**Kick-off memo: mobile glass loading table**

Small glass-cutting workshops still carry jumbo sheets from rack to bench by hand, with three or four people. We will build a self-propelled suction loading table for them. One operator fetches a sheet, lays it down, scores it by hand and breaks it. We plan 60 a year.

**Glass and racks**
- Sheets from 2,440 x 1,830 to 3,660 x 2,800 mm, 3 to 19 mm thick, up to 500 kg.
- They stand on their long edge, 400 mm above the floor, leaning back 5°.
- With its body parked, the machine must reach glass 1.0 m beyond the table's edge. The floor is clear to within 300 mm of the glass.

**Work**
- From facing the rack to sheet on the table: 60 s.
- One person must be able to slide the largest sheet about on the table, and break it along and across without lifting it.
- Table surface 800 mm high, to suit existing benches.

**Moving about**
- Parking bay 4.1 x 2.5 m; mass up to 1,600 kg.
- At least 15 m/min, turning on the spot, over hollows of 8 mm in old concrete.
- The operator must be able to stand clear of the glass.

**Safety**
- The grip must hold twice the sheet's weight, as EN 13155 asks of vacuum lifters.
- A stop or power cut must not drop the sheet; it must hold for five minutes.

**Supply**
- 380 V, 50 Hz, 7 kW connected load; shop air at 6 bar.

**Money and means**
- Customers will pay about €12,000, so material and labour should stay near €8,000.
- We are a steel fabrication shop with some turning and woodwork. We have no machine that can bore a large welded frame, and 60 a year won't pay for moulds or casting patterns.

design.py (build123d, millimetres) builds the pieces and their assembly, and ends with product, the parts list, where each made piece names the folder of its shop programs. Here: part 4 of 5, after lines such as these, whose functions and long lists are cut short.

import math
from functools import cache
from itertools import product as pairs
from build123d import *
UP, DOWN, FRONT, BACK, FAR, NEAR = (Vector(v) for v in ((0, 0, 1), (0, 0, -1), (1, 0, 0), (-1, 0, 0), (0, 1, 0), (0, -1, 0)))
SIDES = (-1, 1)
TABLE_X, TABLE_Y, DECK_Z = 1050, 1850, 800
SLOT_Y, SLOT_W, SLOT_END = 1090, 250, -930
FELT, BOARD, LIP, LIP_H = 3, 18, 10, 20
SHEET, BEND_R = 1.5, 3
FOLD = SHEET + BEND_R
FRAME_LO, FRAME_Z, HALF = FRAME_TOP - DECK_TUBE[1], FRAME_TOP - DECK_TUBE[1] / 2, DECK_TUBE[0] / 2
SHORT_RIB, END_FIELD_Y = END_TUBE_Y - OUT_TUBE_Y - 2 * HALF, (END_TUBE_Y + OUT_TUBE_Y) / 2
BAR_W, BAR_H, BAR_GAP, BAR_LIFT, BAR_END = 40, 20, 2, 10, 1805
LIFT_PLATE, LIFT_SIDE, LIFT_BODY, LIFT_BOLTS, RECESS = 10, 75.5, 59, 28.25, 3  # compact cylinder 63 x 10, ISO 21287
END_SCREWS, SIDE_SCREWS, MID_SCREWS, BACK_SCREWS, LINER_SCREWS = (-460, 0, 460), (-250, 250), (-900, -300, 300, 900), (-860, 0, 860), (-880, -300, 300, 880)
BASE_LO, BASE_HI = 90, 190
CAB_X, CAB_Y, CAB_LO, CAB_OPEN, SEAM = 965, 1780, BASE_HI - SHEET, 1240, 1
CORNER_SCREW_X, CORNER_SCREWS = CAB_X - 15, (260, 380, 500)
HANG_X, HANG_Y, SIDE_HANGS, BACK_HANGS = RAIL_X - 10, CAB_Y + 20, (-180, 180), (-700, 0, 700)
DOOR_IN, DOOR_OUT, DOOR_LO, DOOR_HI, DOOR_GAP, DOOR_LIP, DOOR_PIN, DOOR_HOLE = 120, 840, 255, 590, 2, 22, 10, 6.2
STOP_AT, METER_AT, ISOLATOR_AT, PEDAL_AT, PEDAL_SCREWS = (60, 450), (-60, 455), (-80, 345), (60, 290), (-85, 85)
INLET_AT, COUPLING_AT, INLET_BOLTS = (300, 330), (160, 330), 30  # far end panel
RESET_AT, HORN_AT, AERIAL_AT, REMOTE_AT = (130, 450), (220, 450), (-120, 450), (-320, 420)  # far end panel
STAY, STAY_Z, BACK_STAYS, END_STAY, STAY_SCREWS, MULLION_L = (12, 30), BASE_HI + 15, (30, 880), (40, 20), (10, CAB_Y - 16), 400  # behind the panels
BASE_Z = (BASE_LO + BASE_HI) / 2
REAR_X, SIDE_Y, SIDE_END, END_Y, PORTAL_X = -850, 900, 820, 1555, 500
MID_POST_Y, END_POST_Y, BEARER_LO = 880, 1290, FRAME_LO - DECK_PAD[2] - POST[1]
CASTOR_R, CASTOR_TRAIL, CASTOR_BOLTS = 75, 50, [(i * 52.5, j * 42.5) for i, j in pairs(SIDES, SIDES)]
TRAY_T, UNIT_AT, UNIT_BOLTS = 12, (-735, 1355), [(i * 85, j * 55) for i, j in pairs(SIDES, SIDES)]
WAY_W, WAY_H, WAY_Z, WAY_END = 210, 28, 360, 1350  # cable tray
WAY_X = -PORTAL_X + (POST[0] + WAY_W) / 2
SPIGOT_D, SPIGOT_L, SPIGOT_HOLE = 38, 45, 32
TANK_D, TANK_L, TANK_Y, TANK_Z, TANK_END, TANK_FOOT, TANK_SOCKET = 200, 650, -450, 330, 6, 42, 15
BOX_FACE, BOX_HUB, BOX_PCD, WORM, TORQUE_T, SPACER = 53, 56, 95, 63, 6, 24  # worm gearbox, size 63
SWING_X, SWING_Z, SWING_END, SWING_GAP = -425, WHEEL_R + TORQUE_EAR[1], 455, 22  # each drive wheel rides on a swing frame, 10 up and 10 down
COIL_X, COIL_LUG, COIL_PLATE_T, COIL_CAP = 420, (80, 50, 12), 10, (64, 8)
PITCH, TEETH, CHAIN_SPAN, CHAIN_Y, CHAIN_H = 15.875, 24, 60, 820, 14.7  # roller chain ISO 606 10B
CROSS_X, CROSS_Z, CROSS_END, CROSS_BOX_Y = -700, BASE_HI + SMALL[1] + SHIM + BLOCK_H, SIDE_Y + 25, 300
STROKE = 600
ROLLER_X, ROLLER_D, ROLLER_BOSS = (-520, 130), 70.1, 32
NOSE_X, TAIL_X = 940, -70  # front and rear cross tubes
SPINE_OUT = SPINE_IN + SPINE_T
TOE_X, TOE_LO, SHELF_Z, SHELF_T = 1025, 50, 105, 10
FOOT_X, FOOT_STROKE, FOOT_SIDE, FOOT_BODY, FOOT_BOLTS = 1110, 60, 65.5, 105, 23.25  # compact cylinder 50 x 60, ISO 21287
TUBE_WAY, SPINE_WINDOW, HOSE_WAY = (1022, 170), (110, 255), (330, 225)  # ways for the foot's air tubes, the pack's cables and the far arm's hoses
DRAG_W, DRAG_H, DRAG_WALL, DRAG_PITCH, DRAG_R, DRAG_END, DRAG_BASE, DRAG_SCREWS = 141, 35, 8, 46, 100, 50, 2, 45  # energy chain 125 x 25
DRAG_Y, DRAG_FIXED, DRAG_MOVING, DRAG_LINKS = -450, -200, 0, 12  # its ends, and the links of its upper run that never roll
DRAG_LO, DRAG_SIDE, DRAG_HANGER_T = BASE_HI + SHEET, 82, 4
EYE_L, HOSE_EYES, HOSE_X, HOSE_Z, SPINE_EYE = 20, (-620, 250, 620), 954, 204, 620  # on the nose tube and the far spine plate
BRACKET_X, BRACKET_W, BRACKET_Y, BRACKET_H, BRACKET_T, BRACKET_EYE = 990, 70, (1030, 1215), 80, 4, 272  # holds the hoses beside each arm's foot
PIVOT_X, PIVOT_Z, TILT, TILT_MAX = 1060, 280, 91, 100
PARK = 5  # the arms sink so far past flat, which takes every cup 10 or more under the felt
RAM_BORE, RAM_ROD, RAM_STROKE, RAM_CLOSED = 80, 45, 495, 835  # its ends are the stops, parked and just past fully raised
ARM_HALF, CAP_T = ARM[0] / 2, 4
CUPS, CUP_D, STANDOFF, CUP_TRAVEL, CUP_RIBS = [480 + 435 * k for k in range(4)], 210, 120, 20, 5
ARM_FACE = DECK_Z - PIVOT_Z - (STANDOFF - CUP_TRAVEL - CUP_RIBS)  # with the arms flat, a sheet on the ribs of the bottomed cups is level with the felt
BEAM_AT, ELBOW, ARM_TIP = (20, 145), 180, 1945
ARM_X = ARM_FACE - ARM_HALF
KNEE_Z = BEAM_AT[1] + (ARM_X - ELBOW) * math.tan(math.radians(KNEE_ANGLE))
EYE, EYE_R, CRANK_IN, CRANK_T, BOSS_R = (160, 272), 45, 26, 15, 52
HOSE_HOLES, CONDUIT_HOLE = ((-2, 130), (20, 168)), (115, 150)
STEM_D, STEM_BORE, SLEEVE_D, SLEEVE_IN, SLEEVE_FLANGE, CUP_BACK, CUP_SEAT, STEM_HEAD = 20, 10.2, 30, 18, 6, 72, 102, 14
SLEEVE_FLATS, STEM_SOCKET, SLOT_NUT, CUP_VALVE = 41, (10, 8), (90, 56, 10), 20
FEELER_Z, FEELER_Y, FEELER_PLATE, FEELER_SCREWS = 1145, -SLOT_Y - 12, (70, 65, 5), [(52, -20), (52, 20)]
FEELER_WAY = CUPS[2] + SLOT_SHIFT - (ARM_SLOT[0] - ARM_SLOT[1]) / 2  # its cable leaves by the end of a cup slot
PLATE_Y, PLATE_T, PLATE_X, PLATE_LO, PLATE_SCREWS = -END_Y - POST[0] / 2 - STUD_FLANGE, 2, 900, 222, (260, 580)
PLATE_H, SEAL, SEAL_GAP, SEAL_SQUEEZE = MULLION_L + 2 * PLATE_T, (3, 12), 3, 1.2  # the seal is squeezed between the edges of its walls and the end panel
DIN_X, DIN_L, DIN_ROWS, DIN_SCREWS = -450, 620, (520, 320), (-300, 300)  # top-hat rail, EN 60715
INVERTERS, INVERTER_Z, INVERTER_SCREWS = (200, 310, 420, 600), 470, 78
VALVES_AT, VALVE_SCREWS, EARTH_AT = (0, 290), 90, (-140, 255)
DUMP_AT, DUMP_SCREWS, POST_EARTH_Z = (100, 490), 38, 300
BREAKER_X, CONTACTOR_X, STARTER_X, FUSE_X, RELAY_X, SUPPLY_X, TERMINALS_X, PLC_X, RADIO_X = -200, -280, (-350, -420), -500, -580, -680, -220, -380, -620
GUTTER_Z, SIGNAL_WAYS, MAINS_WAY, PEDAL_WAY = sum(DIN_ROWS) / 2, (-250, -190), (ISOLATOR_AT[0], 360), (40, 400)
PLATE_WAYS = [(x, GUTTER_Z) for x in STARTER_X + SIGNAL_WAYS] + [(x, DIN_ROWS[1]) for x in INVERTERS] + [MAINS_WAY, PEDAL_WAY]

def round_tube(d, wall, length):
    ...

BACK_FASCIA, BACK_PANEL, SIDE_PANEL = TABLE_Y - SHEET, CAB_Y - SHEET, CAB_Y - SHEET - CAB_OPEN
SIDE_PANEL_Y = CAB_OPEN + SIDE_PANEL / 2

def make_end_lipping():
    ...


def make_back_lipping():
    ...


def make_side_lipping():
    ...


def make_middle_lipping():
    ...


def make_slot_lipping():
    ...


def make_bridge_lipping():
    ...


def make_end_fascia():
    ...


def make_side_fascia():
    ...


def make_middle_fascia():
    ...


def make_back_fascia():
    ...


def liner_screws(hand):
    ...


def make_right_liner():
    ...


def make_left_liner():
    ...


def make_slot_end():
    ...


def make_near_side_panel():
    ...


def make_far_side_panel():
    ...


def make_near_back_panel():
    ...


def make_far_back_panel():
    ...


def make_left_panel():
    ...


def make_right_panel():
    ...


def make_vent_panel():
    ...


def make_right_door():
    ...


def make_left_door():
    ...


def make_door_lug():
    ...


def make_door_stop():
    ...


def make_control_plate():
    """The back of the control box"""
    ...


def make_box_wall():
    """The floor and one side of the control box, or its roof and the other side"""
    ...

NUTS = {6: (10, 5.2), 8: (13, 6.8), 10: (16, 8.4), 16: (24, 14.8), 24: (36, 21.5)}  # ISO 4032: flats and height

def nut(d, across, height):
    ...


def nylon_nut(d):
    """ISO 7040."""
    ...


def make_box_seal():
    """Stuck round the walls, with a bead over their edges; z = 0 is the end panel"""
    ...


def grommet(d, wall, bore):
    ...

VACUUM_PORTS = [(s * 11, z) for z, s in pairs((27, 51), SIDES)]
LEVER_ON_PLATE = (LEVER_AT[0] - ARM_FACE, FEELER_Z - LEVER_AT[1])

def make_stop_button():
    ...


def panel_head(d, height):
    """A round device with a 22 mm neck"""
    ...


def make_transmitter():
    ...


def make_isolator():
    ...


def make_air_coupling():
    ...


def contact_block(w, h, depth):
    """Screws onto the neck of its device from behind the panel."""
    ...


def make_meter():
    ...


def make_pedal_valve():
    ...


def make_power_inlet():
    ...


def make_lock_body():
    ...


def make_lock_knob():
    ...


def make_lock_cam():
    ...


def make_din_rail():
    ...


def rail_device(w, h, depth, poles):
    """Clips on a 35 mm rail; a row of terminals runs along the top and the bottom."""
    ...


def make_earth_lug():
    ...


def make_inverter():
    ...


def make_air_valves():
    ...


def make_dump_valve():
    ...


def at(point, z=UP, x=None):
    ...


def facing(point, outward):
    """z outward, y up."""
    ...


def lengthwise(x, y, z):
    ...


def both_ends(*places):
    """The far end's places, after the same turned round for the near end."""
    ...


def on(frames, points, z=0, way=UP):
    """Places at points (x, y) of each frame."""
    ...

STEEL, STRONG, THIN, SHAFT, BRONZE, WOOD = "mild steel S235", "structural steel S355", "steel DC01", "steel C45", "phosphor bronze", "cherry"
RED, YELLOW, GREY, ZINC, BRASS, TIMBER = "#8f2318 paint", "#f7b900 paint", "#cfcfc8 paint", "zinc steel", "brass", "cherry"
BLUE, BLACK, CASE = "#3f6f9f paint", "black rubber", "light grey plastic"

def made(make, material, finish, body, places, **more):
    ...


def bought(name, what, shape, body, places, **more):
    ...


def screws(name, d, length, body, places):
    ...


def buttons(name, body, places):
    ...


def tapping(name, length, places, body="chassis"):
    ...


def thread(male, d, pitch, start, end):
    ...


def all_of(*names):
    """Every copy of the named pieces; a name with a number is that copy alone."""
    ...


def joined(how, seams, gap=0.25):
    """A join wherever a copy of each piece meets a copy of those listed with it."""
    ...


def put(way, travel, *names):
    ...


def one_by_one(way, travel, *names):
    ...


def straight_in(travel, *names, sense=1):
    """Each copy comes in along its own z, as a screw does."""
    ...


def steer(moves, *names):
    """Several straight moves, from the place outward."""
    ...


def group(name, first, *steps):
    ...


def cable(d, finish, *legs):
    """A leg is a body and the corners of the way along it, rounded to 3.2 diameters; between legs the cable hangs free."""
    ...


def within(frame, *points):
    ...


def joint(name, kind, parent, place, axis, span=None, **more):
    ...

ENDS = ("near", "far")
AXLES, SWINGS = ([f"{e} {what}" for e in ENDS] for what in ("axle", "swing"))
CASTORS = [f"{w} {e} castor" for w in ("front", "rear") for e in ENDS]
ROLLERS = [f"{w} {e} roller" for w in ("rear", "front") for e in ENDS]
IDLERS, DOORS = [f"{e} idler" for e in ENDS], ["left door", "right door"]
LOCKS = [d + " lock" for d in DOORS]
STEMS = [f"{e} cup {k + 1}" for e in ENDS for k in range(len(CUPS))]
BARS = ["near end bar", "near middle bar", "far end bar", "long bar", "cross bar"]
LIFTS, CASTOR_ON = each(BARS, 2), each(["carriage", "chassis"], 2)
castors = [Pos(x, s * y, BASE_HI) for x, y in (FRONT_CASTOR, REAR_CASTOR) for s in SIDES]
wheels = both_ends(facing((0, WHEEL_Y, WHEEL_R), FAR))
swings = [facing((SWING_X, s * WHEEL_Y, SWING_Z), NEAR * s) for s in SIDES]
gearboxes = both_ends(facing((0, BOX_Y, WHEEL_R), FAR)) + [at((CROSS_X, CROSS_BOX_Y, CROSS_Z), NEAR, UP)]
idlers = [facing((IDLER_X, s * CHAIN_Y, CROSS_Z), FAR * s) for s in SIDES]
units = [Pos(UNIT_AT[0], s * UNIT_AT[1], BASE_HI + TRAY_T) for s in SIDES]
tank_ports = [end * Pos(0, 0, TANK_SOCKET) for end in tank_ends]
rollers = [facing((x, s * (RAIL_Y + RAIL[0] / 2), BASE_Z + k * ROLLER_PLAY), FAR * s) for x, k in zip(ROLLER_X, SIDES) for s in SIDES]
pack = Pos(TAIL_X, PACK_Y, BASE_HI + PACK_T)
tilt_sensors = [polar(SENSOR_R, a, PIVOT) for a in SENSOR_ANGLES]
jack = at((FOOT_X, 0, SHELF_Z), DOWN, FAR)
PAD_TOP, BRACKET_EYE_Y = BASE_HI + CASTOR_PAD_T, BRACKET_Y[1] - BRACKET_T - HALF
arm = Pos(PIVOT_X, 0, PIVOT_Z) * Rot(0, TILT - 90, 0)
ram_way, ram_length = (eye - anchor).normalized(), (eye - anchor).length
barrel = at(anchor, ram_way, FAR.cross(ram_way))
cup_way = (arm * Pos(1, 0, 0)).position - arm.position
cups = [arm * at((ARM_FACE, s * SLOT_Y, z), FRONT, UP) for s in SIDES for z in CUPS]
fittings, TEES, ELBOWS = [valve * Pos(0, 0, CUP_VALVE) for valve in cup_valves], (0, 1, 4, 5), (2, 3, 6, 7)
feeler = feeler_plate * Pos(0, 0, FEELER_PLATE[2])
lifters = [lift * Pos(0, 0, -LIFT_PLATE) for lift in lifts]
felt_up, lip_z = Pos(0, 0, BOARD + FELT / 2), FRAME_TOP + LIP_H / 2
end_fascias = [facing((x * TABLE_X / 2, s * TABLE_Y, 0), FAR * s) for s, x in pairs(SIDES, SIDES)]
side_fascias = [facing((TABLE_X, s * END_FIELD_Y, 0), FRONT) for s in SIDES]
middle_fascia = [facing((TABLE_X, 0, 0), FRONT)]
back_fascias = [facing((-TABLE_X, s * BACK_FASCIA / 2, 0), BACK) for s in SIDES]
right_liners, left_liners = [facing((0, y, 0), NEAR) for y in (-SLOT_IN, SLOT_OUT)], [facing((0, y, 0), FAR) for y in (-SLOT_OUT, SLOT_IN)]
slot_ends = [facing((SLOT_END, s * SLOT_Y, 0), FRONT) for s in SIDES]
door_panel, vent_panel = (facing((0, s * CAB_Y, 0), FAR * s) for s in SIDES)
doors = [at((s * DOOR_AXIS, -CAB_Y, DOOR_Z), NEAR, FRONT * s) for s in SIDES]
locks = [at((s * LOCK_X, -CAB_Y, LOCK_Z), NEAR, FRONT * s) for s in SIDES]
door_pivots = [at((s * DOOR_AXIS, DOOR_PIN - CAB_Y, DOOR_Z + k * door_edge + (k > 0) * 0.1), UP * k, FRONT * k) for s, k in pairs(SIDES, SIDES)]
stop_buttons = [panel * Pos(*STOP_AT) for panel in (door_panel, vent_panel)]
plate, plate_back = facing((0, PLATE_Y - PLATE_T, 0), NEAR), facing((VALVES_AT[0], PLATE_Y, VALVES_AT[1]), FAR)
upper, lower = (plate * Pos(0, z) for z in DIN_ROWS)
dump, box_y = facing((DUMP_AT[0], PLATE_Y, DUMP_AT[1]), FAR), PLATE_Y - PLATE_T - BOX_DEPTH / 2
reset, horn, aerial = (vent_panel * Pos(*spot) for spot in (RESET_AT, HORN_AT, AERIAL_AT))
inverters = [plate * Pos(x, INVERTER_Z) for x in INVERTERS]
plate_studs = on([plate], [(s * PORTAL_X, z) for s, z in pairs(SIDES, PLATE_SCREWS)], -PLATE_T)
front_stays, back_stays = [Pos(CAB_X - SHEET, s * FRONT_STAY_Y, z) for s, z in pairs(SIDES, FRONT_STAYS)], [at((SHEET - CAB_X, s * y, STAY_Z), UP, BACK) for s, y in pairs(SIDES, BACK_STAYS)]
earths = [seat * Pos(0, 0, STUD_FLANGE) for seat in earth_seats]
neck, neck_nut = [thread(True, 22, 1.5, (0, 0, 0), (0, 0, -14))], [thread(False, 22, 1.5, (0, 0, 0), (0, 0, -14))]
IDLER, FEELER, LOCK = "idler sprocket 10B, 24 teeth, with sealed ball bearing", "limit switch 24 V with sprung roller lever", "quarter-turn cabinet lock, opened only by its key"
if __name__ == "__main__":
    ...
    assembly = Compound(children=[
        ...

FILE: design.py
        *made(make_end_lipping, WOOD, TIMBER, "chassis", [Pos(0, s * (TABLE_Y - LIP / 2), lip_z) for s in SIDES]),  # End lipping
        *made(make_back_lipping, WOOD, TIMBER, "chassis", [lengthwise(LIP / 2 - TABLE_X, 0, lip_z)]),  # Back lipping
        *made(make_side_lipping, WOOD, TIMBER, "chassis", [lengthwise(TABLE_X - LIP / 2, s * END_FIELD_Y, lip_z) for s in SIDES]),  # Side lipping
        *made(make_middle_lipping, WOOD, TIMBER, "chassis", [lengthwise(TABLE_X - LIP / 2, 0, lip_z)]),  # Middle lipping
        *made(make_slot_lipping, WOOD, TIMBER, "chassis", [Pos((TABLE_X + SLOT_END) / 2, s * SLOT_Y + k * (SLOT_W + LIP) / 2, lip_z) for s, k in pairs(SIDES, SIDES)]),  # Slot lipping
        *made(make_bridge_lipping, WOOD, TIMBER, "chassis", [lengthwise(SLOT_END - LIP / 2, s * SLOT_Y, lip_z) for s in SIDES]),  # Bridge lipping

        *made(make_end_fascia, THIN, GREY, "chassis", end_fascias),  # End fascia
        *made(make_side_fascia, THIN, GREY, "chassis", side_fascias),  # Side fascia
        *made(make_middle_fascia, THIN, GREY, "chassis", middle_fascia),  # Middle fascia
        *made(make_back_fascia, THIN, GREY, "chassis", back_fascias),  # Back fascia
        *made(make_right_liner, THIN, GREY, "chassis", right_liners),  # Right liner
        *made(make_left_liner, THIN, GREY, "chassis", left_liners),  # Left liner
        *made(make_slot_end, THIN, GREY, "chassis", slot_ends),  # Slot end
        *buttons("Fascia screw", "chassis", [place for frames, xs in ((end_fascias, END_SCREWS), (side_fascias, SIDE_SCREWS), (middle_fascia, MID_SCREWS), (back_fascias, BACK_SCREWS)) for place in on(frames, [(x, FRAME_Z) for x in xs])]),  # Fascia screw
        *buttons("Liner screw", "chassis", on(right_liners, liner_screws(1)) + on(left_liners, liner_screws(-1)) + on(slot_ends, [(s * 80, FRAME_Z) for s in SIDES])),  # Liner screw
        *made(make_near_side_panel, THIN, GREY, "chassis", [facing((CAB_X, -SIDE_PANEL_Y, 0), FRONT)]),  # Near side panel
        *made(make_far_side_panel, THIN, GREY, "chassis", [facing((CAB_X, SIDE_PANEL_Y, 0), FRONT)]),  # Far side panel
        *made(make_near_back_panel, THIN, GREY, "chassis", [facing((-CAB_X, -BACK_PANEL / 2, 0), BACK)]),  # Near back panel
        *made(make_far_back_panel, THIN, GREY, "chassis", [facing((-CAB_X, BACK_PANEL / 2, 0), BACK)]),  # Far back panel
        *buttons("Stay screw", "chassis", [stay * at((SHEET, 0, 0), FRONT) for stay in front_stays + back_stays] + both_ends(*[at((s * STAY_SCREWS[0], STAY_SCREWS[1], CAB_LO), DOWN) for s in SIDES])),  # Stay screw
        *buttons("Hanger screw", "chassis", [at((k * HANG_X, s * middle + y, FRAME_LO - SHEET), DOWN) for k, middle, ys in ((1, END_FIELD_Y, SIDE_HANGS), (-1, BACK_PANEL / 2, BACK_HANGS)) for s, y in pairs(SIDES, ys)]),  # Hanger screw
        *made(make_left_panel, THIN, GREY, "chassis", [door_panel]),  # Left panel
        *made(make_right_panel, THIN, GREY, "chassis", [door_panel]),  # Right panel
        *made(make_vent_panel, THIN, GREY, "chassis", [vent_panel]),  # Vent panel
        *tapping("Panel screw", 9.5, on([door_panel, vent_panel], [(s * CORNER_SCREW_X, z) for s, z in pairs(SIDES, CORNER_SCREWS)])),  # Panel screw
        *buttons("Flange screw", "chassis", [at((k * PORTAL_X, s * HANG_Y, BEARER_LO - SHEET), DOWN) for s, k in pairs(SIDES, SIDES)]),  # Flange screw
        *made(make_left_door, THIN, GREY, DOORS[0], doors[:1]),  # Left door
        *made(make_right_door, THIN, GREY, DOORS[1], doors[1:]),  # Right door
        *made(make_door_lug, STEEL, GREY, "chassis", [pivot * Pos(0, 0, 1.6 + 4) for pivot in door_pivots]),  # Door lug
        *made(make_door_stop, STEEL, GREY, "chassis", [Pos(s * DOOR_IN, SHEET - CAB_Y + 20, DOOR_HI - 50) for s in SIDES]),  # Door stop
        *bought("Door washer", "NYLON M6", round_tube(12, 2.8, 1.6), "chassis", door_pivots),  # Door washer
        *screws("Door pivot", 6, 16, "chassis", on(door_pivots, [(0, 0)], 1.6 + 8)),  # Door pivot
        *bought("Lock body", LOCK, make_lock_body(), DOORS, locks, finish="chrome", grams=30, threads=neck),  # Lock body
        *bought("Lock knob", LOCK, make_lock_knob(), LOCKS, locks, finish="chrome", grams=30, threads=[thread(False, 4, 0.7, (0, 0, -17), (0, 0, -7))]),  # Lock knob
        *bought("Lock cam", "cam for a quarter-turn lock, 58 long", make_lock_cam(), LOCKS, locks, finish=ZINC, grams=40),  # Lock cam
        *buttons("Lock screw", LOCKS, on(locks, [(0, 0)], -17.1, DOWN)),  # Lock screw
        *bought("Lock nut", "lock nut M22 x 1.5", nut(22, 27, 5), DOORS, on(locks, [(0, 0)], -SHEET, DOWN), finish=ZINC, grams=8, threads=[thread(False, 22, 1.5, (0, 0, 0), (0, 0, 5))]),  # Lock nut
        *bought("Stop button", "emergency stop mushroom head 40, 22 mm", make_stop_button(), "chassis", stop_buttons, finish="#c01020 plastic", grams=30, threads=neck),  # Stop button
        *bought("Stop contacts", "contact block, two break contacts, 24 V", contact_block(40, 40, 45), "chassis", [b * Pos(0, 0, -SHEET) for b in stop_buttons], finish="black plastic", grams=50, threads=neck_nut),  # Stop contacts
        *bought("Reset button", "reset push button, 22 mm", panel_head(29, 12), "chassis", [reset], finish="#2060c0 plastic", grams=20, threads=neck),  # Reset button
        *bought("Reset contacts", "contact block, one make contact, 24 V", contact_block(30, 40, 45), "chassis", [reset * Pos(0, 0, -SHEET)], finish="black plastic", grams=30, threads=neck_nut),  # Reset contacts
        *bought("Horn", "flashing lamp with horn 24 V, 22 mm", panel_head(50, 55), "chassis", [horn], finish="orange plastic", grams=70, threads=neck),  # Horn
        *bought("Aerial", "stub aerial 433 MHz, 22 mm", panel_head(36, 45), "chassis", [aerial], finish="black plastic", grams=50, threads=neck),  # Aerial
        *bought("Panel nut", "lock nut M22 x 1.5", nut(22, 27, 5), "chassis", on([horn, aerial], [(0, 0)], -SHEET, DOWN), finish=ZINC, grams=8, threads=[thread(False, 22, 1.5, (0, 0, 0), (0, 0, 5))]),  # Panel nut
        *bought("Transmitter", "hand radio transmitter with its own battery, emergency stop and holding magnet", make_transmitter(), "chassis", [vent_panel * Pos(*REMOTE_AT)], finish="orange plastic", grams=350),  # Transmitter
        *bought("Isolator knob", "lockable isolator handle, 22 mm", make_isolator(), "chassis", [door_panel * Pos(*ISOLATOR_AT)], finish=CASE, grams=40, threads=neck),  # Isolator knob
        *bought("Isolator", "four-pole isolator 32 A 400 V", contact_block(48, 56, 60), "chassis", [door_panel * Pos(*ISOLATOR_AT, -SHEET)], finish="black plastic", grams=160, threads=neck_nut),  # Isolator
        *bought("Meter", "clip-in vacuum display 72 x 48, 24 V", make_meter(), "chassis", [door_panel * Pos(*METER_AT)], finish="#b8c8e0 plastic", grams=110),  # Meter
        *bought("Pedal valve", "pneumatic pedal valve 5/2, G1/4", make_pedal_valve(), "chassis", [door_panel * Pos(*PEDAL_AT)], finish="#2f8fa5 paint", grams=800),  # Pedal valve
        *bought("Power inlet", "appliance inlet IEC 60309, 32 A 400 V, five poles", make_power_inlet(), "chassis", [vent_panel * Pos(*INLET_AT)], finish="#c01020 plastic", grams=220),  # Power inlet
        *tapping("Device screw", 13, on([door_panel * Pos(*PEDAL_AT)], [(0, z) for z in PEDAL_SCREWS], 6) + on([vent_panel * Pos(*INLET_AT)], [(i * INLET_BOLTS, j * INLET_BOLTS) for i, j in pairs(SIDES, SIDES)], 5)),  # Device screw
        *bought("Air coupling", "bulkhead air plug, 6 bar", make_air_coupling(), "chassis", [vent_panel * Pos(*COUPLING_AT)], finish=BRASS, grams=60, threads=neck),  # Air coupling
        *bought("Air socket", "bulkhead nut with push-in socket 10", contact_block(24, 24, 26), "chassis", [vent_panel * Pos(*COUPLING_AT, -SHEET)], finish=BRASS, grams=40, threads=neck_nut),  # Air socket

        *made(make_control_plate, THIN, GREY, "chassis", [plate]),  # Control plate
        *made(make_box_wall, THIN, GREY, "chassis", [at((0, box_y, PLATE_LO + PLATE_H / 2 + s * MULLION_L / 2), DOWN * s, BACK * s) for s in SIDES]),  # Box wall
        *bought("Box seal", "self-adhesive EPDM foam edge seal, L-section 5 x 13", make_box_seal(), "chassis", [door_panel * Pos(0, PLATE_LO + PLATE_H / 2, -SHEET)], finish=BLACK, material="foam", grams=40),  # Box seal
        *bought("Plate nut", "ISO7040 M6", nylon_nut(6), "chassis", on(plate_studs, [(0, 0)], PLATE_T)),  # Plate nut
        *bought("Plate grommet", "rubber grommet 40, bore 34", grommet(40, PLATE_T, 34), "chassis", on([plate], PLATE_WAYS), finish=BLACK, material="rubber", grams=8),  # Plate grommet
        *bought("Din rail", "top-hat rail 35 x 7.5", make_din_rail(), "chassis", [row * Pos(DIN_X, 0) for row in (upper, lower)], finish=ZINC, grams=210),  # Din rail
        *tapping("Rail screw", 9.5, on([upper, lower], [(DIN_X + x, 0) for x in DIN_SCREWS], 1)),  # Rail screw
        *bought("Earth lug", "ring terminal M6 with toothed lock washer", make_earth_lug(), ["chassis"] * 5 + DOORS + ["chassis"], [plate * Pos(*EARTH_AT)] + earths, finish=BRASS, grams=3),  # Earth lug
        *screws("Earth screw", 6, 10, "chassis", [plate * Pos(*EARTH_AT, 1)]),  # Earth screw
        *bought("Earth nut", "ISO4032 M6", nut(6, *NUTS[6]), ["chassis"] * 5 + DOORS + ["chassis"], on([plate], [EARTH_AT], -PLATE_T, DOWN) + on(earths, [(0, 0)], 1)),  # Earth nut
        *bought("Breaker", "earth-leakage and overcurrent breaker 25 A 30 mA, four poles", rail_device(72, 84, 75, 4), "chassis", [upper * Pos(BREAKER_X, 0)], finish="white plastic", grams=450),  # Breaker
        *bought("Main contactor", "contactor 25 A, coil 24 V", rail_device(54, 80, 95, 4), "chassis", [upper * Pos(CONTACTOR_X, 0)], finish=CASE, grams=420),  # Main contactor
        *bought("Motor starter", "motor starter 4 A with overload and short-circuit release, coil 24 V", rail_device(45, 90, 105, 3), "chassis", [upper * Pos(x, 0) for x in STARTER_X], finish=CASE, grams=480),  # Motor starter
        *bought("Drive breaker", "circuit breaker 16 A, three poles", rail_device(54, 84, 75, 3), "chassis", [upper * Pos(FUSE_X, 0)], finish="white plastic", grams=340),  # Drive breaker
        *bought("Safety relay", "two-channel safety relay 24 V with monitored reset", rail_device(23, 90, 110, 3), "chassis", [upper * Pos(RELAY_X, 0)], finish="yellow plastic", grams=190),  # Safety relay
        *bought("Power supply", "power supply 24 V 5 A with fuse", rail_device(60, 90, 110, 4), "chassis", [upper * Pos(SUPPLY_X, 0)], finish="aluminium", grams=600),  # Power supply
        *bought("Terminals", "three-tier terminal strip with earth blocks, 16 ways", rail_device(100, 56, 45, 16), "chassis", [lower * Pos(TERMINALS_X, 0)], finish="grey plastic", grams=200),  # Terminals
        *bought("Controller", "PLC 24 V, 24 inputs, 16 relay outputs, RS-485", rail_device(170, 90, 75, 20), "chassis", [lower * Pos(PLC_X, 0)], finish=CASE, grams=650),  # Controller
        *bought("Radio receiver", "radio remote receiver 24 V, 12 channels, with two-channel stop output", rail_device(100, 90, 60, 12), "chassis", [lower * Pos(RADIO_X, 0)], finish="orange plastic", grams=400),  # Radio receiver
        *bought("Drive inverter", "inverter 380 V 0.75 kW with brake relay", make_inverter(), "chassis", inverters[:3], finish="dark grey plastic", grams=1100),  # Drive inverter
        *bought("Pump inverter", "inverter 380 V 2.2 kW with cooling fan", make_inverter(), "chassis", inverters[3:], finish="dark grey plastic", grams=1400),  # Pump inverter
        *bought("Air valves", "filter regulator with pressure switch and three 24 V valves", make_air_valves(), "chassis", [plate_back], finish="aluminium", grams=1300),  # Air valves
        *bought("Dump valve", "soft-start and dump valve 24 V, G1/4, vents when unpowered", make_dump_valve(), "chassis", [dump], finish="aluminium", grams=500),  # Dump valve
        *tapping("Inverter screw", 13, on(inverters, [(0, s * INVERTER_SCREWS) for s in SIDES], 4) + on([plate_back], [(s * VALVE_SCREWS, 0) for s in SIDES], 4) + on([dump], [(s * DUMP_SCREWS, 0) for s in SIDES], 4)),  # Inverter screw
    ])

    # MIG fillet welds; the thin plenum floors (all round), trays and control box are stitched, and floors and box then sealed; the studs are set with a stud gun.
    joins = joined("weld", {
        "Rear beam": ["Side beam", "End beam", "Tray", "Torque lug", "Tank sleeve", "Back stay", "Gearbox pedestal", "Ballast bar"], "Outrigger": ["Side beam", "End beam", "Swing lug", "Spring lug", "Front stay"],
        "Axle beam": ["Axle sleeve", "Swing boss"], "Spring plate": ["Spring guide"], "Bearer lug": ["Middle bearer", "End bearer"], "Chain hanger": ["Middle bearer"],
        "Side beam": ["Track", "Tray", "Pedestal", "Idler bracket", "Sensor bracket"], "End beam": ["Tray", "End stay"], "End stay": ["Mullion"], "Idler bracket": ["Tension lug"],
        "Post": ["Side beam", "End beam", "Outrigger", "Middle bearer", "End bearer", "Air duct", "Cable tray", "Front stay"], "Air duct": ["Duct cap", "Spigot"],
        "Spine plate": ["Spine tie", "Nose tube", "Tail tube", "Foot shelf", "Toe plate"], "Carriage rail": ["Nose tube", "Tail tube", "Dog pad", "Roller boss"], "Dog pad": ["Chain dog"], "Tail tube": ["Pack plate"],
        "Inner cheek": ["Nose tube", "Support plate"], "Castor pad": ["Nose tube", "Inner cheek"], "Outer cheek": ["Support plate", "Bumper"], "Bumper": ["Bumper cap", "Support plate"],
        "Chain trough": ["Tail tube", "Nose tube"], "Hose bracket": ["Castor pad"], "Hose eye": ["Nose tube", "Spine plate", "Hose bracket"],
        "Cross beam": ["Near foot", "Far foot", "Crank", "Hanger"], "Knee": ["Near foot", "Far foot", "Cup bar"], "Arm cap": ["Near foot", "Far foot", "Cup bar"],
        "Support hub": ["Hanger"], "Middle hub": ["Crank"], "Feeler plate": ["Cup bar"], "Tank end": ["Tank shell", "Tank socket"],
        "End tube": ["Back rail", "End rail", "Short rib"], "Slot tube": ["Back rail", "End rail", "Middle rail", "Bridge tube", "Short rib", "Long rib"],
        "Groove tube": ["Back rail", "Middle rail", "Short rib", "Long rib"], "Joist": ["Long rib", "Back rail", "Middle rail"],
        "Short rib": ["Short floor", "Short feed floor", "Lift plate"], "Long rib": ["Long floor", "Long feed floor", "Lift plate"], "Lift plate": ["Groove tube"],
        "Short floor": ["End rail", "Middle rail"], "Long floor": ["Middle rail"], "Back rail": ["Short feed floor", "Long feed floor"], "Spigot": ["Short feed floor", "Long feed floor"],
        **{tube: ["Short floor", "Short feed floor", "Long floor", "Long feed floor"] for tube in all_of("End tube", "Slot tube", "Groove tube")},
        "Corner post": ["End rail", "Middle rail"], "Box wall": ["Control plate", "Mullion"], "Box wall-1": ["Box wall-2"],
        "Deck pad": ["End tube", "Slot tube", "Groove tube"], "Weld stud": ["Post", "Mullion", "Vent panel", "Left panel", "Right panel", "Left door", "Right door"],
        "Door lug": ["Left panel", "Right panel"], "Door stop": ["Left panel", "Right panel"]})
    joins += joined("press", {"Pivot bearing": ["Support hub", "Middle hub"], "Swing bush": ["Swing boss"]})
    joins += joined("magnet", {"Transmitter": ["Vent panel"]})
    joins += joined("clamp", {"Hose cuff": ["Spigot", "Blower"]})
    # The boards are bedded on the frame in adhesive sealant, which shuts the plenums.
    joins += joined("glue", {name: ["End tube", "Slot tube", "Groove tube", "Short rib", "Long rib", "Joist", "Back rail", "End rail", "Middle rail"] for name in ("End board", "Near board", "Long board")})
    joins += joined("glue", {
        "Box seal": ["Box wall"], "Eye liner": ["Hose eye"], "End board": ["End felt", "Bridge board", "End lipping", "Back lipping", "Side lipping", "Slot lipping"], "Bridge board": ["End felt", "Back lipping", "Bridge lipping", "Near board", "Long board"],
        "Near board": ["Near felt", "Back lipping", "Middle lipping", "Slot lipping"], "Long board": ["Long felt", "Back lipping", "Middle lipping", "Slot lipping"]})
    DEVICES = ["Breaker", "Main contactor", "Motor starter", "Drive breaker", "Safety relay", "Power supply", "Terminals", "Controller", "Radio receiver"]
    joins += joined("snap", {"Circlip": ["Support hub", "Middle hub"], "Din rail": DEVICES, "Left panel": ["Meter"], "Control plate": ["Plate grommet"], "Near foot": ["Conduit grommet", "Hose grommet"], "Far foot": ["Hose grommet"], "Cup bar": ["Feeler grommet"]})

    swing_up, swing_down = (math.degrees(SWING_GAP / (x - SWING_X)) for x in (COIL_X + SPIGOT_D / 2, SWING_END))
    joints = [
        # On a level floor a swing frame stands in the middle of its range; it falls to its stop only over a hollow.
        *[joint(name, "hinge", "chassis", place, FAR, (-swing_up, swing_down)) for name, place in zip(SWINGS, swings)],
        *[joint(name, "hinge", swing, place, FAR) for name, swing, place in zip(AXLES, SWINGS, wheels)],
        joint("carriage", "slide", "chassis", Pos(ROLLER_X[1], 0, BASE_Z), FRONT, (0, STROKE)),
        *[joint(name, "hinge", body, place, UP) for name, body, place in zip(CASTORS, CASTOR_ON, castors)],
        *[joint(name + " wheel", "hinge", name, place * Pos(CASTOR_TRAIL, 0, CASTOR_R - BASE_HI), FAR) for name, place in zip(CASTORS, castors)],
        joint("cross shaft", "hinge", "chassis", Pos(CROSS_X, 0, CROSS_Z), FAR),
        *[joint(name, "hinge", "chassis", place, FAR) for name, place in zip(IDLERS, idlers)],
        *[joint(name, "hinge", "carriage", place, FAR) for name, place in zip(ROLLERS, rollers)],
        joint("tilt", "hinge", "carriage", arm, FAR, (-TILT - PARK, TILT_MAX - TILT), moves="arms"),
        joint("ram barrel", "hinge", "carriage", barrel, FAR),
        joint("ram rod", "slide", "ram barrel", barrel * Pos(0, 0, RAM_STROKE), ram_way, (RAM_CLOSED - ram_length, RAM_CLOSED + RAM_STROKE - ram_length)),
        joint("floor foot", "slide", "carriage", jack, DOWN, (0, FOOT_STROKE)),
        *[joint(name, "slide", "arms", place, -cup_way, (0, CUP_TRAVEL)) for name, place in zip(STEMS, cups)],
        joint("feeler", "hinge", "arms", feeler * Pos(*LEVER_ON_PLATE), FAR, (0, 65), holds_by=["Feeler lever-1", "Feeler switch-1"]),  # the glass turns it, and a spring in the switch brings it back
        *[joint(name, "slide", "chassis", lifters[LIFTS.index(name)], UP, (0, BAR_LIFT)) for name in BARS],
        *[joint(name + " lock", "hinge", name, place, NEAR, (0, 90), holds_by="hand") for name, place in zip(DOORS, locks)],
        *[joint(name, "hinge", "chassis", place, UP * s, (0, 100), after={name + " lock": 90}, holds_by="hand") for name, place, s in zip(DOORS, door_pivots[::2], SIDES)],
    ]
    stops = [{"joint": "carriage", "at": end, "between": [f"Roller-{k}", f"Buffer-{k}"]} for end, k in ((0, 1), (STROKE, 3))]
    stops += [{"joint": name, "at": end, "between": [f"{a}-{k + 1}", f"{b}-{k + 1}"]} for k, name in enumerate(SWINGS) for end, a, b in ((-swing_up, "Spring guide", "Spring cap"), (swing_down, "Spring plate", "Spring lug"))]
    stops += [{"joint": name, "at": end, "between": [f"{part}-{k + 1}", f"Sleeve-{k + 1}"]} for k, name in enumerate(STEMS) for end, part in ((0, "Stem"), (CUP_TRAVEL, "Cup"))]
    stops += [{"joint": name, "at": 0, "between": [f"{name.capitalize()}-1", f"Door stop-{k + 1}"]} for k, name in enumerate(DOORS)]
    couples = [
        # It is the shaft that drives the carriage, by a link in each chain, 381 mm a turn
        {"follows": "cross shaft", "drive": "carriage", "between": ["Sprocket-1", "Chain link-1"], "belt": "Chain-1", "ratio": -360 / (TEETH * PITCH)},
        *[{"follows": name, "drive": "cross shaft", "between": [f"Idler-{k + 1}", f"Sprocket-{k + 1}"], "belt": f"Chain-{k + 1}"} for k, name in enumerate(IDLERS)],
        *[{"follows": name, "drive": "carriage", "between": [f"Roller-{k + 1}", f"Track-{k % 2 + 1}"], "friction": True} for k, name in enumerate(ROLLERS)],
    ]
    drives = [
        *[{"joint": name, "by": [f"Travel gearmotor-{k + 1}", f"Travel output-{k + 1}"], "rated": 130, "peak": 195, "speed": 168, "brake": True} for k, name in enumerate(AXLES)],
        {"joint": "carriage", "by": ["Carriage gearmotor-1", "Carriage output-1"], "rated": 2600, "peak": 3800, "speed": 178, "brake": True},
        # 14 and 16 MPa on the shortest lever, 131 mm with the arms parked; the brake is the pair of counterbalance valves
        {"joint": "tilt", "by": ["Ram barrel-1", "Ram rod-1"], "rated": 9000, "peak": 10300, "speed": 5.3, "brake": True},
        {"joint": "floor foot", "by": ["Foot cylinder-1", "Foot piston-1"], "rated": 1100, "peak": 1170, "speed": 50},
        *[{"joint": name, "by": [f"Bar {part}-{LIFTS.index(name) + 1}" for part in ("cylinder", "piston")], "rated": 1700 * LIFTS.count(name), "peak": 1850 * LIFTS.count(name), "speed": 30} for name in BARS],
    ]

    def pin_in(k, copy):
        return straight_in(260, copy) + straight_in(60, f"Keeper-{k}") + straight_in(60, *[f"Keeper screw-{3 * k - j}" for j in range(3)])

    def numbers(name, *ks):
        return [f"{name}-{k}" for k in ks]

    def castor_on(k):
        return put(DOWN, 250, *[f"Castor {part}-{k}" for part in ("plate", "fork", "wheel")]) + straight_in(200, *numbers("Castor screw", *range(4 * k - 3, 4 * k + 1)))

    def earthed(*ks):
        return straight_in(30, *numbers("Earth lug", *ks)) + straight_in(30, *numbers("Earth nut", *ks))

    # Screws and plain nuts of the running gear, drives, pivots and cup sleeves go in with threadlocker, pipe threads with sealant.
    order = [{"put": ["Rear beam-1"]}]
    order += put(BACK, 100, "Ballast bar")
    order += put(UP, 150, "Side beam", "End beam") + put(UP, 150, "Outrigger") + put(UP, 150, "Swing lug", "Spring lug", "Track") + put(UP, 150, "Tray", "Torque lug", "Idler bracket", "Sensor bracket")
    order += straight_in(110, "Tank sleeve") + put(UP, 100, "Back stay", "End stay") + put(UP, 100, "Mullion-2")
    order += put(UP, 150, "Pedestal", "Gearbox pedestal", "Tension lug", "Post") + put(FRONT, 100, "Front stay") + put(UP, 100, "Middle bearer", "End bearer") + put(UP, 100, "Bearer lug")
    order += put(BACK, 450, "Air duct") + put(FRONT, 250, "Cable tray") + put(FRONT, 100, "Chain hanger")
    order += straight_in(100, "Duct cap", *numbers("Spigot", 1, 2, 3, 4, 5)) + straight_in(30, *numbers("Weld stud", 1, 2, 3, 4, 11)) + earthed(8) + castor_on(3) + castor_on(4)
    for k, s in zip((1, 2), SIDES):
        a, b, four, out = 2 * k - 1, 2 * k, range(4 * k - 3, 4 * k + 1), FAR * s
        order += group(f"{ENDS[k - 1]} gearmotor", [f"Travel gearmotor-{k}", f"Travel output-{k}"], put(out, 40, f"Torque plate-{k}"), straight_in(40, *numbers("Gearbox screw", *four)))
        order += group(AXLES[k - 1], f"Axle-{k}", put(UP, 40, f"Hub key-{k}"), put(out, 150, f"Drive wheel-{k}"), put(out, 100, f"Pillow block-{b}", f"Bearing insert-{b}"), put(-out, 250, f"Pillow block-{a}", f"Bearing insert-{a}"),
                       straight_in(120, f"Hub set screw-{k}", *numbers("Collar set screw", a, b)), put(UP, 120, f"Gearbox key-{k}"), put(-out, 200, f"@{ENDS[k - 1]} gearmotor"))
        order += group(SWINGS[k - 1], f"Swing boss-{k}", put(-out, 100, f"Axle beam-{a}"), put(out, 100, f"Axle beam-{b}"), straight_in(110, *numbers("Axle sleeve", *four, 8 + k)), straight_in(40, *numbers("Swing bush", a, b)),
                       straight_in(200, f"Long sleeve-{k}"), put(DOWN, 350, "@" + AXLES[k - 1]), put(DOWN, 200, f"Torque spacer-{k}"), straight_in(150, f"Torque bolt-{k}", *numbers("Block bolt", *four)),
                       straight_in(100, *numbers("Block nut", *four)), steer([out * 25, UP * 500], f"Torque nut-{k}"))
        order += group(f"{ENDS[k - 1]} spring seat", f"Spring plate-{k}", put(UP, 50, f"Spring guide-{k}"))
        order += put(DOWN, 350, "@" + SWINGS[k - 1]) + straight_in(230, f"Swing bolt-{k}") + steer([out * 30, UP * 500], f"Swing nut-{k}") + put(UP, 200, f"@{ENDS[k - 1]} spring seat")
    # Each spring is pressed to its length under the cap while the bolt goes in.
    order += straight_in(100, "Spring plate screw") + put(UP, 200, "Long sleeve-3", "Long sleeve-4") + put(UP, 200, "Wheel spring") + put(UP, 50, "Spring cap") + straight_in(220, "Spring bolt")

    # Each hub is welded into its fork, and only then bored; a setting pin holds each pair of pin seats in line while the carriage is welded.
    order += group("crank fork", "Middle hub-1", put(NEAR, 50, "Crank-1"), put(FAR, 50, "Crank-2"))
    for k, end in enumerate(ENDS, 1):
        order += group(f"{end} fork", f"Support hub-{k}", put(NEAR, 50, f"Hanger-{2 * k - 1}"), put(FAR, 50, f"Hanger-{2 * k}"))
    for name, numbered in (("Hose tee", TEES), ("Hose elbow", ELBOWS)):
        for n, k in enumerate(numbered, 1):
            order += group(STEMS[k], f"Stem-{k + 1}", straight_in(40, f"Cup valve-{k + 1}"), straight_in(40, f"{name}-{n}"))
    order += group("arm frame", "Cross beam-1", put(NEAR, 1200, "@crank fork"), put(DOWN, 100, "@near fork", "@far fork"),
                   put(UP, 150, "Near foot", "Far foot"), put(FRONT, 150, "Knee"), put(UP, 150, "Cup bar"), straight_in(60, "Arm cap"), put(FRONT, 60, "Feeler plate"), straight_in(60, "Conduit grommet", "Hose grommet", "Feeler grommet"),
                   *[put(NEAR, 100, f"Pivot bearing-{k}", f"Pivot ball-{k}") for k in (1, 2, 3)], put(NEAR, 100, "Circlip"), straight_in(60, "Pivot spacer", sense=-1),
                   put(FAR, 80, "Feeler switch", "Feeler lever"), straight_in(60, "Feeler screw"), straight_in(150, "Sleeve nut", sense=-1), straight_in(120, "Sleeve"), put(-cup_way, 220, *["@" + name for name in STEMS]),
                   straight_in(150, "Cup spring"), straight_in(100, "Cup"), straight_in(60, "Cup nut"))

    order += group("carriage", "Spine plate-1", put(FAR, 50, "Spine tie", "Foot shelf"), put(FAR, 50, "Toe plate"), put(FAR, 50, "Spine plate-2"), put(DOWN, 150, "Nose tube", "Tail tube"), put(UP, 150, "Carriage rail"),
                   put(UP, 250, "Dog pad", "Pack plate", "Inner cheek"), put(UP, 50, "Chain dog", "Castor pad"), straight_in(60, "Roller boss"), put(FRONT, 100, "Support plate"), put(UP, 200, "Outer cheek"), put(DOWN, 100, "Bumper"), straight_in(50, "Bumper cap"),
                   put(UP, 50, "Chain trough"), put(BACK, 200, "Hose bracket"), put(UP, 80, "Hose eye"), put(UP, 60, "Eye liner", "Energy chain end", "Chain link"), straight_in(60, "Moving end screw", "Link screw"),
                   *[put(FAR * SIDES[1 - k % 2], 150, f"Roller stud-{k}", f"Roller-{k}") for k in range(1, 5)], straight_in(60, "Roller nut"), castor_on(1), castor_on(2),
                   put(UP, 250, "Foot cylinder", "Foot piston"), straight_in(200, "Foot screw"), put(DOWN, 80, "Floor pad"),
                   put(UP, 300, "@arm frame"), pin_in(1, "Support pin-1"), pin_in(2, "Support pin-2"), pin_in(3, "Spine pin-1"), put(UP, 300, "Ram barrel", "Ram rod"), pin_in(4, "Spine pin-2"), pin_in(5, "Crank pin-1"),
                   put(BACK, 60, *numbers("Sensor nut", 6, 7, 8)), straight_in(60, "Tilt sensor"), straight_in(60, *numbers("Sensor nut", 3, 4, 5)), put(UP, 100, "Power pack"), straight_in(60, "Pack screw"))
    order += put(FRONT, 1600, "@carriage") + put(FAR, 200, "Buffer-1", "Buffer-3") + put(NEAR, 200, "Buffer-2", "Buffer-4") + steer([UP * 130, BACK * 100, UP * 500], "Buffer bolt") + straight_in(100, "Buffer nut") + steer([NEAR * 70, UP * 100, FRONT * 250, UP * 500], "Carriage sensor")
    order += steer([NEAR * 70, UP * 100, FRONT * 250, UP * 500], "Sensor nut-1", "Sensor nut-2") + steer([UP * 20, NEAR * 200, UP * 400], "Energy chain") + straight_in(60, "Fixed end screw")
    order += group("carriage gearmotor", ["Carriage gearmotor-1", "Carriage output-1"], put(NEAR, 40, "Torque plate-3"), straight_in(40, *numbers("Gearbox screw", 9, 10, 11, 12)))
    order += group("far half", "Cross shaft-2", put(BACK, 40, "Hub key-6"))
    order += group("cross shaft", "Cross shaft-1", put(BACK, 40, "Hub key-5"), put(FAR, 80, "Coupling"), put(FAR, 80, "@far half"), put(FAR, 800, "Pillow block-7", "Bearing insert-7"),
                   put(BACK, 40, "Gearbox key-3"), put(FAR, 750, "@carriage gearmotor"), put(FAR, 600, "Pillow block-8", "Bearing insert-8"), put(BACK, 40, "Hub key-3", "Hub key-4"), straight_in(200, "Sprocket"),
                   put(NEAR, 100, "Pillow block-5", "Bearing insert-5"), put(FAR, 100, "Pillow block-6", "Bearing insert-6"), straight_in(80, *numbers("Hub set screw", 3, 4, 5, 6), *numbers("Collar set screw", 5, 6, 7, 8)))
    order += put(UP, 50, "Block shim") + put(UP, 700, "@cross shaft") + put(UP, 200, "Torque spacer-3") + straight_in(100, "Torque screw", "Block screw")
    order += [step for k in (1, 2) for step in put(UP, 200, f"Idler-{k}", f"Idler ring-{k}")] + put(UP, 200, "Idler spacer") + straight_in(120, "Idler bolt") + straight_in(60, "Idler nut", "Tension nut") + straight_in(80, "Tension screw")
    order += [{"put": all_of("Chain"), "in_place": "opened"}] + put(UP, 180, "Chain guard") + straight_in(200, "Guard screw")

    order += group("tank", "Tank shell-1", straight_in(50, "Tank end"), straight_in(50, "Tank socket"))
    order += put(BACK, 300, "@tank", "Vacuum pump", "Blower") + straight_in(300, "Tank bolt", "Unit screw") + straight_in(100, "Tank nut") + straight_in(50, "Check valve", "Vacuum valves")
    order += group("control box", "Control plate-1", one_by_one(NEAR, 50, "Box wall"), put(NEAR, 60, "Mullion-1"), straight_in(30, "Weld stud-5"), earthed(2), put(NEAR, 30, "Box seal"),
                   put(NEAR, 220, "Plate grommet", "Din rail", "Drive inverter", "Pump inverter", "Earth lug-1"), put(FAR, 80, "Air valves", "Dump valve"),
                   straight_in(220, "Earth screw", "Rail screw", "Inverter screw"), straight_in(30, "Earth nut-1"), put(NEAR, 220, *DEVICES))
    order += put(NEAR, 400, "@control box") + straight_in(220, "Plate nut")

    order += group("deck frame", "Back rail-1", put(UP, 100, "End tube", "Slot tube", "Groove tube"), put(UP, 100, "End rail", "Middle rail", "Bridge tube", "Short rib", "Long rib"), put(UP, 100, "Joist"),
                   put(DOWN, 60, "Short floor", "Long floor", "Short feed floor", "Long feed floor"), put(DOWN, 60, "Lift plate", "Deck pad", "Corner post", *numbers("Spigot", 6, 7, 8, 9)),
                   *[put(DOWN, 120, f"Bar cylinder-{k + 1}", f"Bar piston-{k + 1}") for k in range(len(LIFTS))], straight_in(80, "Cylinder screw"),
                   put(UP, 80, "Short carrier", "Long carrier", "Cross carrier"), straight_in(80, "Rod screw"))
    order += put(UP, 1700, "@deck frame") + straight_in(40, "Deck washer") + straight_in(150, "Deck screw") + straight_in(40, "Hose cuff")
    order += put(UP, 300, "Right liner", "Left liner") + put(UP, 300, "Slot end") + straight_in(60, "Liner screw")
    order += put(FRONT, 120, "Near side panel", "Far side panel") + one_by_one(BACK, 120, "Near back panel", "Far back panel") + straight_in(200, "Hanger screw")
    controls = [put(NEAR, 80, "Isolator knob", "Meter") + put(FAR, 60, "Isolator"), put(NEAR, 80, "Stop button-1", "Pedal valve") + put(FAR, 60, "Stop contacts-1") + straight_in(80, *numbers("Device screw", 1, 2))]
    for k, hand in enumerate(("Left", "Right"), 1):
        order += group(f"{hand} door", f"{hand} door-1", put(FAR, 30, f"Weld stud-{k + 8}"))
        order += group(f"{hand} end", f"{hand} panel-1", put(FAR, 50, *numbers("Door lug", 2 * k - 1, 2 * k), f"Door stop-{k}", f"Weld stud-{k + 6}"), put(NEAR, 80, f"@{hand} door"), earthed(k + 3, k + 5),
                       put(FAR, 50, *numbers("Door washer", 2 * k - 1, 2 * k)), straight_in(40, *numbers("Door pivot", 2 * k - 1, 2 * k)), put(NEAR, 80, f"Lock body-{k}", f"Lock knob-{k}"),
                       straight_in(60, f"Lock nut-{k}"), put(FAR, 40, f"Lock cam-{k}"), straight_in(30, f"Lock screw-{k}"), controls[k - 1])
        order += put(NEAR, 200, f"@{hand} end")
    order += group("vent panel", "Vent panel-1", put(NEAR, 30, "Weld stud-6"), earthed(3), put(FAR, 60, "Stop button-2", "Reset button", "Horn", "Aerial", "Power inlet", "Air coupling"),
                   put(NEAR, 60, "Stop contacts-2", "Reset contacts", "Panel nut", "Air socket"), straight_in(80, *numbers("Device screw", 3, 4, 5, 6)))
    order += put(FAR, 200, "@vent panel") + straight_in(120, "Panel screw", "Flange screw", "Stay screw") + put(FAR, 80, "Transmitter")
    order += [step for copy in all_of("Side fascia", "Middle fascia", "Back fascia", "End fascia") for step in straight_in(40, copy)] + straight_in(30, "Fascia screw")
    order += put(UP, 60, "End board", "Near board", "Long board") + put(UP, 60, "Bridge board") + one_by_one(UP, 60, "End bar", "Near bar", "Long bar", "Cross bar") + straight_in(60, "Board screw", "Bar screw")
    order += put(UP, 60, "End lipping", "Slot lipping") + put(UP, 60, "Back lipping", "Side lipping", "Middle lipping", "Bridge lipping") + put(UP, 40, "End felt") + put(UP, 40, "Near felt", "Long felt")

    FACE, BEHIND, OVER_TRAY = PLATE_Y - PLATE_T, PLATE_Y + 90, WAY_Z + 100
    UPPER_RUN, LOWER_RUN, ROLLS_FROM = DRAG_LO + 2 * DRAG_R + DRAG_H / 2, DRAG_LO + DRAG_H / 2, DRAG_FIXED + DRAG_END + DRAG_LINKS * DRAG_PITCH
    (HIGH, LOW), VALVES_Y, EARTH_Y = DIN_ROWS, tank_ports[1].position.Y, earths[0].position.Y + 3
    POWER, SIGNAL, AIR, HOSE, EARTH = BLACK, "grey plastic", "#2f7fd0 plastic", "#1f5fc0 plastic", "#7fb030 plastic"
    lanes, drag_lanes = [WAY_X - WAY_W / 2 + FOLD], [0]

    def in_tray(d, y):
        """Takes the next free lane, from the tray's near end to y."""
        lanes.append(lanes[-1] + d + 1)
        return [Vector(lanes[-1] - d / 2, v, WAY_Z + d / 2) for v in (-WAY_END - 40, y)]

    def out_of_tray(d, y, z):
        start, end = in_tray(d, y)
        return [start, end, Vector(end.X, y, z)]

    def through_plate(x, terminal_z, way_z, depth=45):
        return [(x, FACE - depth, terminal_z), (x, FACE - depth, way_z), (x, BEHIND, way_z)]

    def from_inverter(k):
        return through_plate(INVERTERS[k], INVERTER_Z - 70, LOW, 80)

    def from_terminals(way, shift):
        return through_plate(SIGNAL_WAYS[way] + shift, LOW + 28, GUTTER_Z + abs(shift) - 8, 26)

    def from_valves(k, shift):
        x = VALVES_AT[0] + 62 - 32 * k + shift
        return [(x, PLATE_Y + 58, VALVES_AT[1] + 10), (x, BEHIND + 10, VALVES_AT[1] + 10)]

    def by_tray(d, start):
        return lambda y: start + out_of_tray(d, y, max(UPPER_RUN, WAY_Z + 8 * d))

    def from_vacuum_port(k):
        (y, z), x, top = VACUUM_PORTS[k], 115 + 14 * k, OVER_TRAY + 20 + 14 * (k // 2)
        return lambda lane: within(tank_ports[1], (-71, y, z), (-x, y, z), (-x, top - TANK_Z, z)) + [(REAR_X + x, lane, top), (WAY_X - 30, lane, top)]

    def dragged(d, feed, onward):
        """The two legs of a line in the next free lane of the energy chain: feed leads to the lane's y, and onward from its y in the trough, where it runs forward again."""
        drag_lanes.append(drag_lanes[-1] + d + 1)
        aside = drag_lanes[-1] - d / 2 - 1
        lane, ahead, turn_x = DRAG_Y + 55 - aside, DRAG_Y + 115 + aside, DRAG_MOVING - 35 - aside
        return (("chassis", *feed(lane), (DRAG_FIXED - 30, lane, UPPER_RUN), (ROLLS_FROM, lane, UPPER_RUN)),
                ("carriage", (DRAG_MOVING + DRAG_END, lane, LOWER_RUN), (turn_x, lane, LOWER_RUN), (turn_x, ahead, HOSE_Z), *onward(ahead)))

    def to_bracket(side, shift):
        """From the nose tube's outer eye, over the castor pad and under the arm's foot, and up through the bracket's eye."""
        x, z = HOSE_X + shift, PAD_TOP + BRACKET_T + 10
        return [(x, side * 660, HOSE_Z), (x, side * 735, z), (x, side * 900, z), (BRACKET_X + shift, side * BRACKET_Y[0], z), *[(BRACKET_X + shift, side * BRACKET_EYE_Y, h) for h in (z, BRACKET_EYE + EYE_L)]]

    def to_near_arm(shift):
        return lambda y: [(HOSE_X + shift, y, HOSE_Z), *to_bracket(-1, shift)]

    def to_far_arm(k):
        x, z, beside, shift = HOSE_WAY[0] + 7 - 14 * k, HOSE_WAY[1] + 15, SPINE_OUT + 13 + 14 * k, HOSE_LANES[1 - k]
        return lambda y: [(x - 160, y, HOSE_Z), (x - 70, y, z), (x, y, z), (x, beside, z), (SPINE_EYE - 60, beside, HOSE_Z), (HOSE_X + shift, beside, HOSE_Z), *to_bracket(1, shift)]

    def to_pack(shift, port, top):
        x, z, (_, end, h) = SPINE_WINDOW[0] + shift, SPINE_WINDOW[1], within(pack, port)[0]
        return lambda y: [(x - 160, y, HOSE_Z), (x - 80, y, z), (x, y, z), (x, min(end, 360), z), (x, min(end, 360), top), (TAIL_X, end, top), (TAIL_X, end, h)]

    def to_tilt_sensor(x, z):
        return lambda y: [(x, y, HOSE_Z - 8), (x, y, z), (x, -CRANK_IN - CRANK_T - 64, z)]

    def to_foot(side, z, *loop):
        x = TUBE_WAY[0] - 3.5 * side
        return lambda y: [(x, y, HOSE_Z), (x, y + 60, TUBE_WAY[1]), (x, SPINE_OUT + 10 + 4 * side, TUBE_WAY[1]), *loop, (FOOT_X, SPINE_OUT + 12, z), (FOOT_X, FOOT_SIDE / 2 + 15, z)]

    def loom(d, start, end, z, depth):
        """From one device on the plate to another, by way of the height z."""
        return cable(d, POWER if d > 5 else SIGNAL, ("chassis", *[(x, FACE - depth, h) for x, h in (start, (start[0], z), (end[0], z), end)]))

    def to_door_panel(x, z, device, depth):
        return cable(5, SIGNAL, ("chassis", (x, FACE - 40, z), (x, FACE - 40, GUTTER_Z), (x, FACE - 100, GUTTER_Z), (device[0], FACE - 100, device[1]), (device[0], depth - CAB_Y, device[1])))

    def to_port(lifter):
        return within(lifter, (85, 0, 600 - lifter.position.Z), (85, 0, 8 - LIFT_BODY), (LIFT_SIDE / 2 + 15, 0, 8 - LIFT_BODY))

    def to_twin(lifter, way):
        """From the tee in a bar cylinder's port toward the bar's other cylinder, low enough to pass the bearers."""
        return within(lifter, *[(LIFT_SIDE / 2 + 9, way * y, z - LIFT_BODY) for y, z in ((6, 8), (30, 8), (70, -12))])

    def from_lug(stud, *way):
        return within(stud, (-18, 0, 3), (-40, 0, 3), *way)

    def up_the_arm(entry, y, x, end):
        """Arm coordinates: in at the foot's outer wall, through the knee, and up the bar at x and y."""
        side = math.copysign(SLOT_Y + ARM_HALF, y)
        return [(entry[0], side, entry[1]), (entry[0], y, entry[1]), (ELBOW, y, BEAM_AT[1]), (x, y, KNEE_Z + 10), (x, y, end)]

    tee_x, feeler_y, gland = ARM_FACE - SLEEVE_IN - STEM_HEAD - CUP_VALVE - 14.5, -SLOT_Y - 30, (ARM_FACE + 64, FEELER_Y + 17)
    CONDUIT_LANE, HOSE_LANES, BYPASS = -14.5, (1.5, 15), 22

    def barb(k, *along):
        return STEMS[k], *within(cups[k], *[(x, 0, tee_x - ARM_FACE) for x in along])

    def arm_hose(side, k):
        """The legs from the foot of an arm to its first cup, or past that to its second."""
        entry, y = HOSE_HOLES[k], side * (SLOT_Y - BYPASS * k)
        return ("arms", *within(arm, (entry[0], side * (SLOT_Y + 56), entry[1]), *up_the_arm(entry, y, tee_x, CUPS[0] - 100 + 200 * k))), barb(2 * side + 2 + k, -30, -20)

    def next_but_one(side, k):
        y = side * (SLOT_Y + BYPASS * (1 - 2 * k))
        return barb(2 * side + 2 + k, 20, 30), ("arms", *within(arm, *[(tee_x, y, CUPS[k + 1] + z) for z in (-100, 100)])), barb(2 * side + 4 + k, -30, -20)

    conduit = cable(18, "#a0a4ac plastic", ("carriage", (HOSE_X + CONDUIT_LANE, HOSE_EYES[0] + 60, HOSE_Z), *to_bracket(-1, CONDUIT_LANE)),
                    ("arms", *within(arm, *[(CONDUIT_HOLE[0], -SLOT_Y - ARM_HALF - y, CONDUIT_HOLE[1]) for y in (12, 4)])))
    feeler_lead = cable(6, SIGNAL, *dragged(6, by_tray(6, from_terminals(1, 11)), lambda y: [(HOSE_X + CONDUIT_LANE, v, HOSE_Z) for v in (y, HOSE_EYES[0] + 80)]))
    feeler_lead["through"] += conduit["through"] + cable(6, SIGNAL, ("arms", *within(arm, *up_the_arm(CONDUIT_HOLE, feeler_y, ARM_X, FEELER_WAY - 50), (ARM_X + 16, -SLOT_Y, FEELER_WAY), (ARM_FACE + 20, -SLOT_Y, FEELER_WAY),
                                                                                     (*gland, FEELER_Z + 70), (*gland, FEELER_Z + 46))))["through"]

    # Rails: 380 V 25 A from the inlet, by the isolator and the earth-leakage breaker; 380 V 16 A, by the main contactor and the drive breaker; 24 V 5 A from the power supply; air at 6 bar.
    # Switched 380 V: three drive inverters, 2 A each, whose brake relays release the brakes through two more cores of each motor cable; the pump inverter, 5 A; the blower's starter, 3.5 A.
    # Unswitched 380 V: the power supply, and the vacuum pump's starter, 2.7 A, so that a stop never drops the sheet.
    # 24 V: both stop buttons, the stop of the radio (which also trips when its link is lost) and the reset button go to the safety relay, which holds the main contactor and the dump valve.
    # The controller reads the radio receiver, two carriage sensors, three tilt sensors, the feeler and the vacuum and pressure switches;
    # it works the starters, the hydraulic, vacuum and air valves, the display, the horn (when either vacuum circuit falls, and while the table travels), and the inverters by RS-485.
    # Earth: from the inlet to the far panel, and to the stud in the control box, which serves the terminals, the control plate, the chassis, the door panels and the doors; each motor cable has an earth core.
    # Air: all of it passes the dump valve. One valve lifts the long bars, one the cross bar, and one lowers the foot; the pedal valve works the bars that are selected.
    cables = [
        feeler_lead, conduit,
        *[cable(12, HOSE, *dragged(12, from_vacuum_port(k), to_near_arm(HOSE_LANES[k])), *arm_hose(-1, k)) for k in (0, 1)],
        cable(6, AIR, *dragged(6, by_tray(6, from_valves(2, -5)), to_foot(-1, SHELF_Z + 10, (FOOT_X + 65, SPINE_OUT + 6, TUBE_WAY[1]), (FOOT_X + 65, SPINE_OUT + 12, SHELF_Z + 10)))),
        cable(6, AIR, *dragged(6, by_tray(6, from_valves(2, 5)), to_foot(1, SHELF_Z + FOOT_BODY - 8))),
        *[cable(5, SIGNAL, *dragged(5, by_tray(5, from_terminals(1, 5 * k - 4)), to_tilt_sensor(*spot))) for k, spot in enumerate(tilt_sensors[::-1])],
        *[cable(12, HOSE, *dragged(12, from_vacuum_port(3 - k), to_far_arm(k)), *arm_hose(1, k)) for k in (0, 1)],
        cable(6, SIGNAL, *dragged(6, by_tray(6, from_terminals(1, -10)), to_pack(15, (0, 0, 225), 470))),
        cable(11, POWER, *dragged(11, by_tray(11, from_inverter(3)), to_pack(-10, (0, -155, 235), 490))),
        *[cable(DRAG_WALL, "black plastic", ("chassis", *[(ROLLS_FROM + x, y, UPPER_RUN) for x in (0, 10)]), ("carriage", *[(DRAG_MOVING + DRAG_END + x, y, LOWER_RUN) for x in (10, 0)]))
          for y in [DRAG_Y + s * (DRAG_W - DRAG_WALL) / 2 for s in SIDES]],
        *[cable(12, HOSE, *next_but_one(s, k)) for s, k in pairs(SIDES, (0, 1))],
        cable(10, POWER, ("chassis", *through_plate(STARTER_X[0], HIGH - 45, GUTTER_Z), *out_of_tray(10, UNIT_AT[1] - 20, OVER_TRAY), *within(units[1], (100, -20, OVER_TRAY - BASE_HI - TRAY_T), (40, -20, 255)))),
        cable(11, POWER, ("chassis", *from_inverter(2), *out_of_tray(11, CROSS_BOX_Y - 130, OVER_TRAY), *within(gearboxes[2], (OVER_TRAY - CROSS_Z, WORM + 90, 130), (OVER_TRAY - CROSS_Z, WORM + 90, 45)))),
        cable(8, SIGNAL, ("chassis", *from_terminals(0, -9), *out_of_tray(8, VALVES_Y + 39, OVER_TRAY), *within(tank_ports[1], (-29, OVER_TRAY - TANK_Z, 39), (-29, 70, 39)))),
        cable(10, POWER, ("chassis", *through_plate(STARTER_X[1], HIGH - 45, GUTTER_Z), *within(units[0], (130, BEHIND + UNIT_AT[1], 220), (35, -100, 220)))),
        cable(11, POWER, ("chassis", *from_inverter(0)), (SWINGS[0], *within(gearboxes[0], *[(INVERTERS[0], WORM + y, 0) for y in (150, 120)]))),
        cable(16, POWER, ("chassis", (MAINS_WAY[0], SHEET + 60 - CAB_Y, MAINS_WAY[1]), (MAINS_WAY[0], BEHIND, MAINS_WAY[1]), *in_tray(16, WAY_END + 60), *within(vent_panel * Pos(*INLET_AT), (0, 0, -150), (0, 0, -30)))),
        cable(6, SIGNAL, ("chassis", *from_terminals(0, 0), *in_tray(6, WAY_END + 40), *within(stop_buttons[1], (0, 0, -120), (0, 0, -SHEET - 45)))),
        cable(5, SIGNAL, ("chassis", *within(stop_buttons[1], (12, 0, -SHEET - 45), (12, 0, -90)), *within(reset, (0, 0, -90), (0, 0, -SHEET - 45)))),
        cable(5, SIGNAL, ("chassis", *through_plate(SIGNAL_WAYS[1] - 2, LOW + 28, GUTTER_Z + 4, 26), *in_tray(5, WAY_END + 40), *within(horn, (0, 0, -120), (0, 0, -14)))),
        cable(5, BLACK, ("chassis", (RADIO_X + 42, FACE - 40, LOW + 45), (RADIO_X + 42, FACE - 40, GUTTER_Z - 10), *through_plate(STARTER_X[1], GUTTER_Z - 10, GUTTER_Z - 10, 40)[1:], *in_tray(5, WAY_END + 40), *within(aerial, (0, 0, -120), (0, 0, -14)))),
        cable(10, AIR, ("chassis", *within(dump, (26, 0, 30), (400, 0, 30)), *in_tray(10, WAY_END + 40), *within(vent_panel * Pos(*COUPLING_AT), (0, 0, -120), (0, 0, -SHEET - 26)))),
        cable(10, AIR, ("chassis", *within(dump, (0, -26, 30), (0, -90, 30)), *within(plate_back, (150, 110, 30), (150, 0, 30), (76, 0, 30)))),
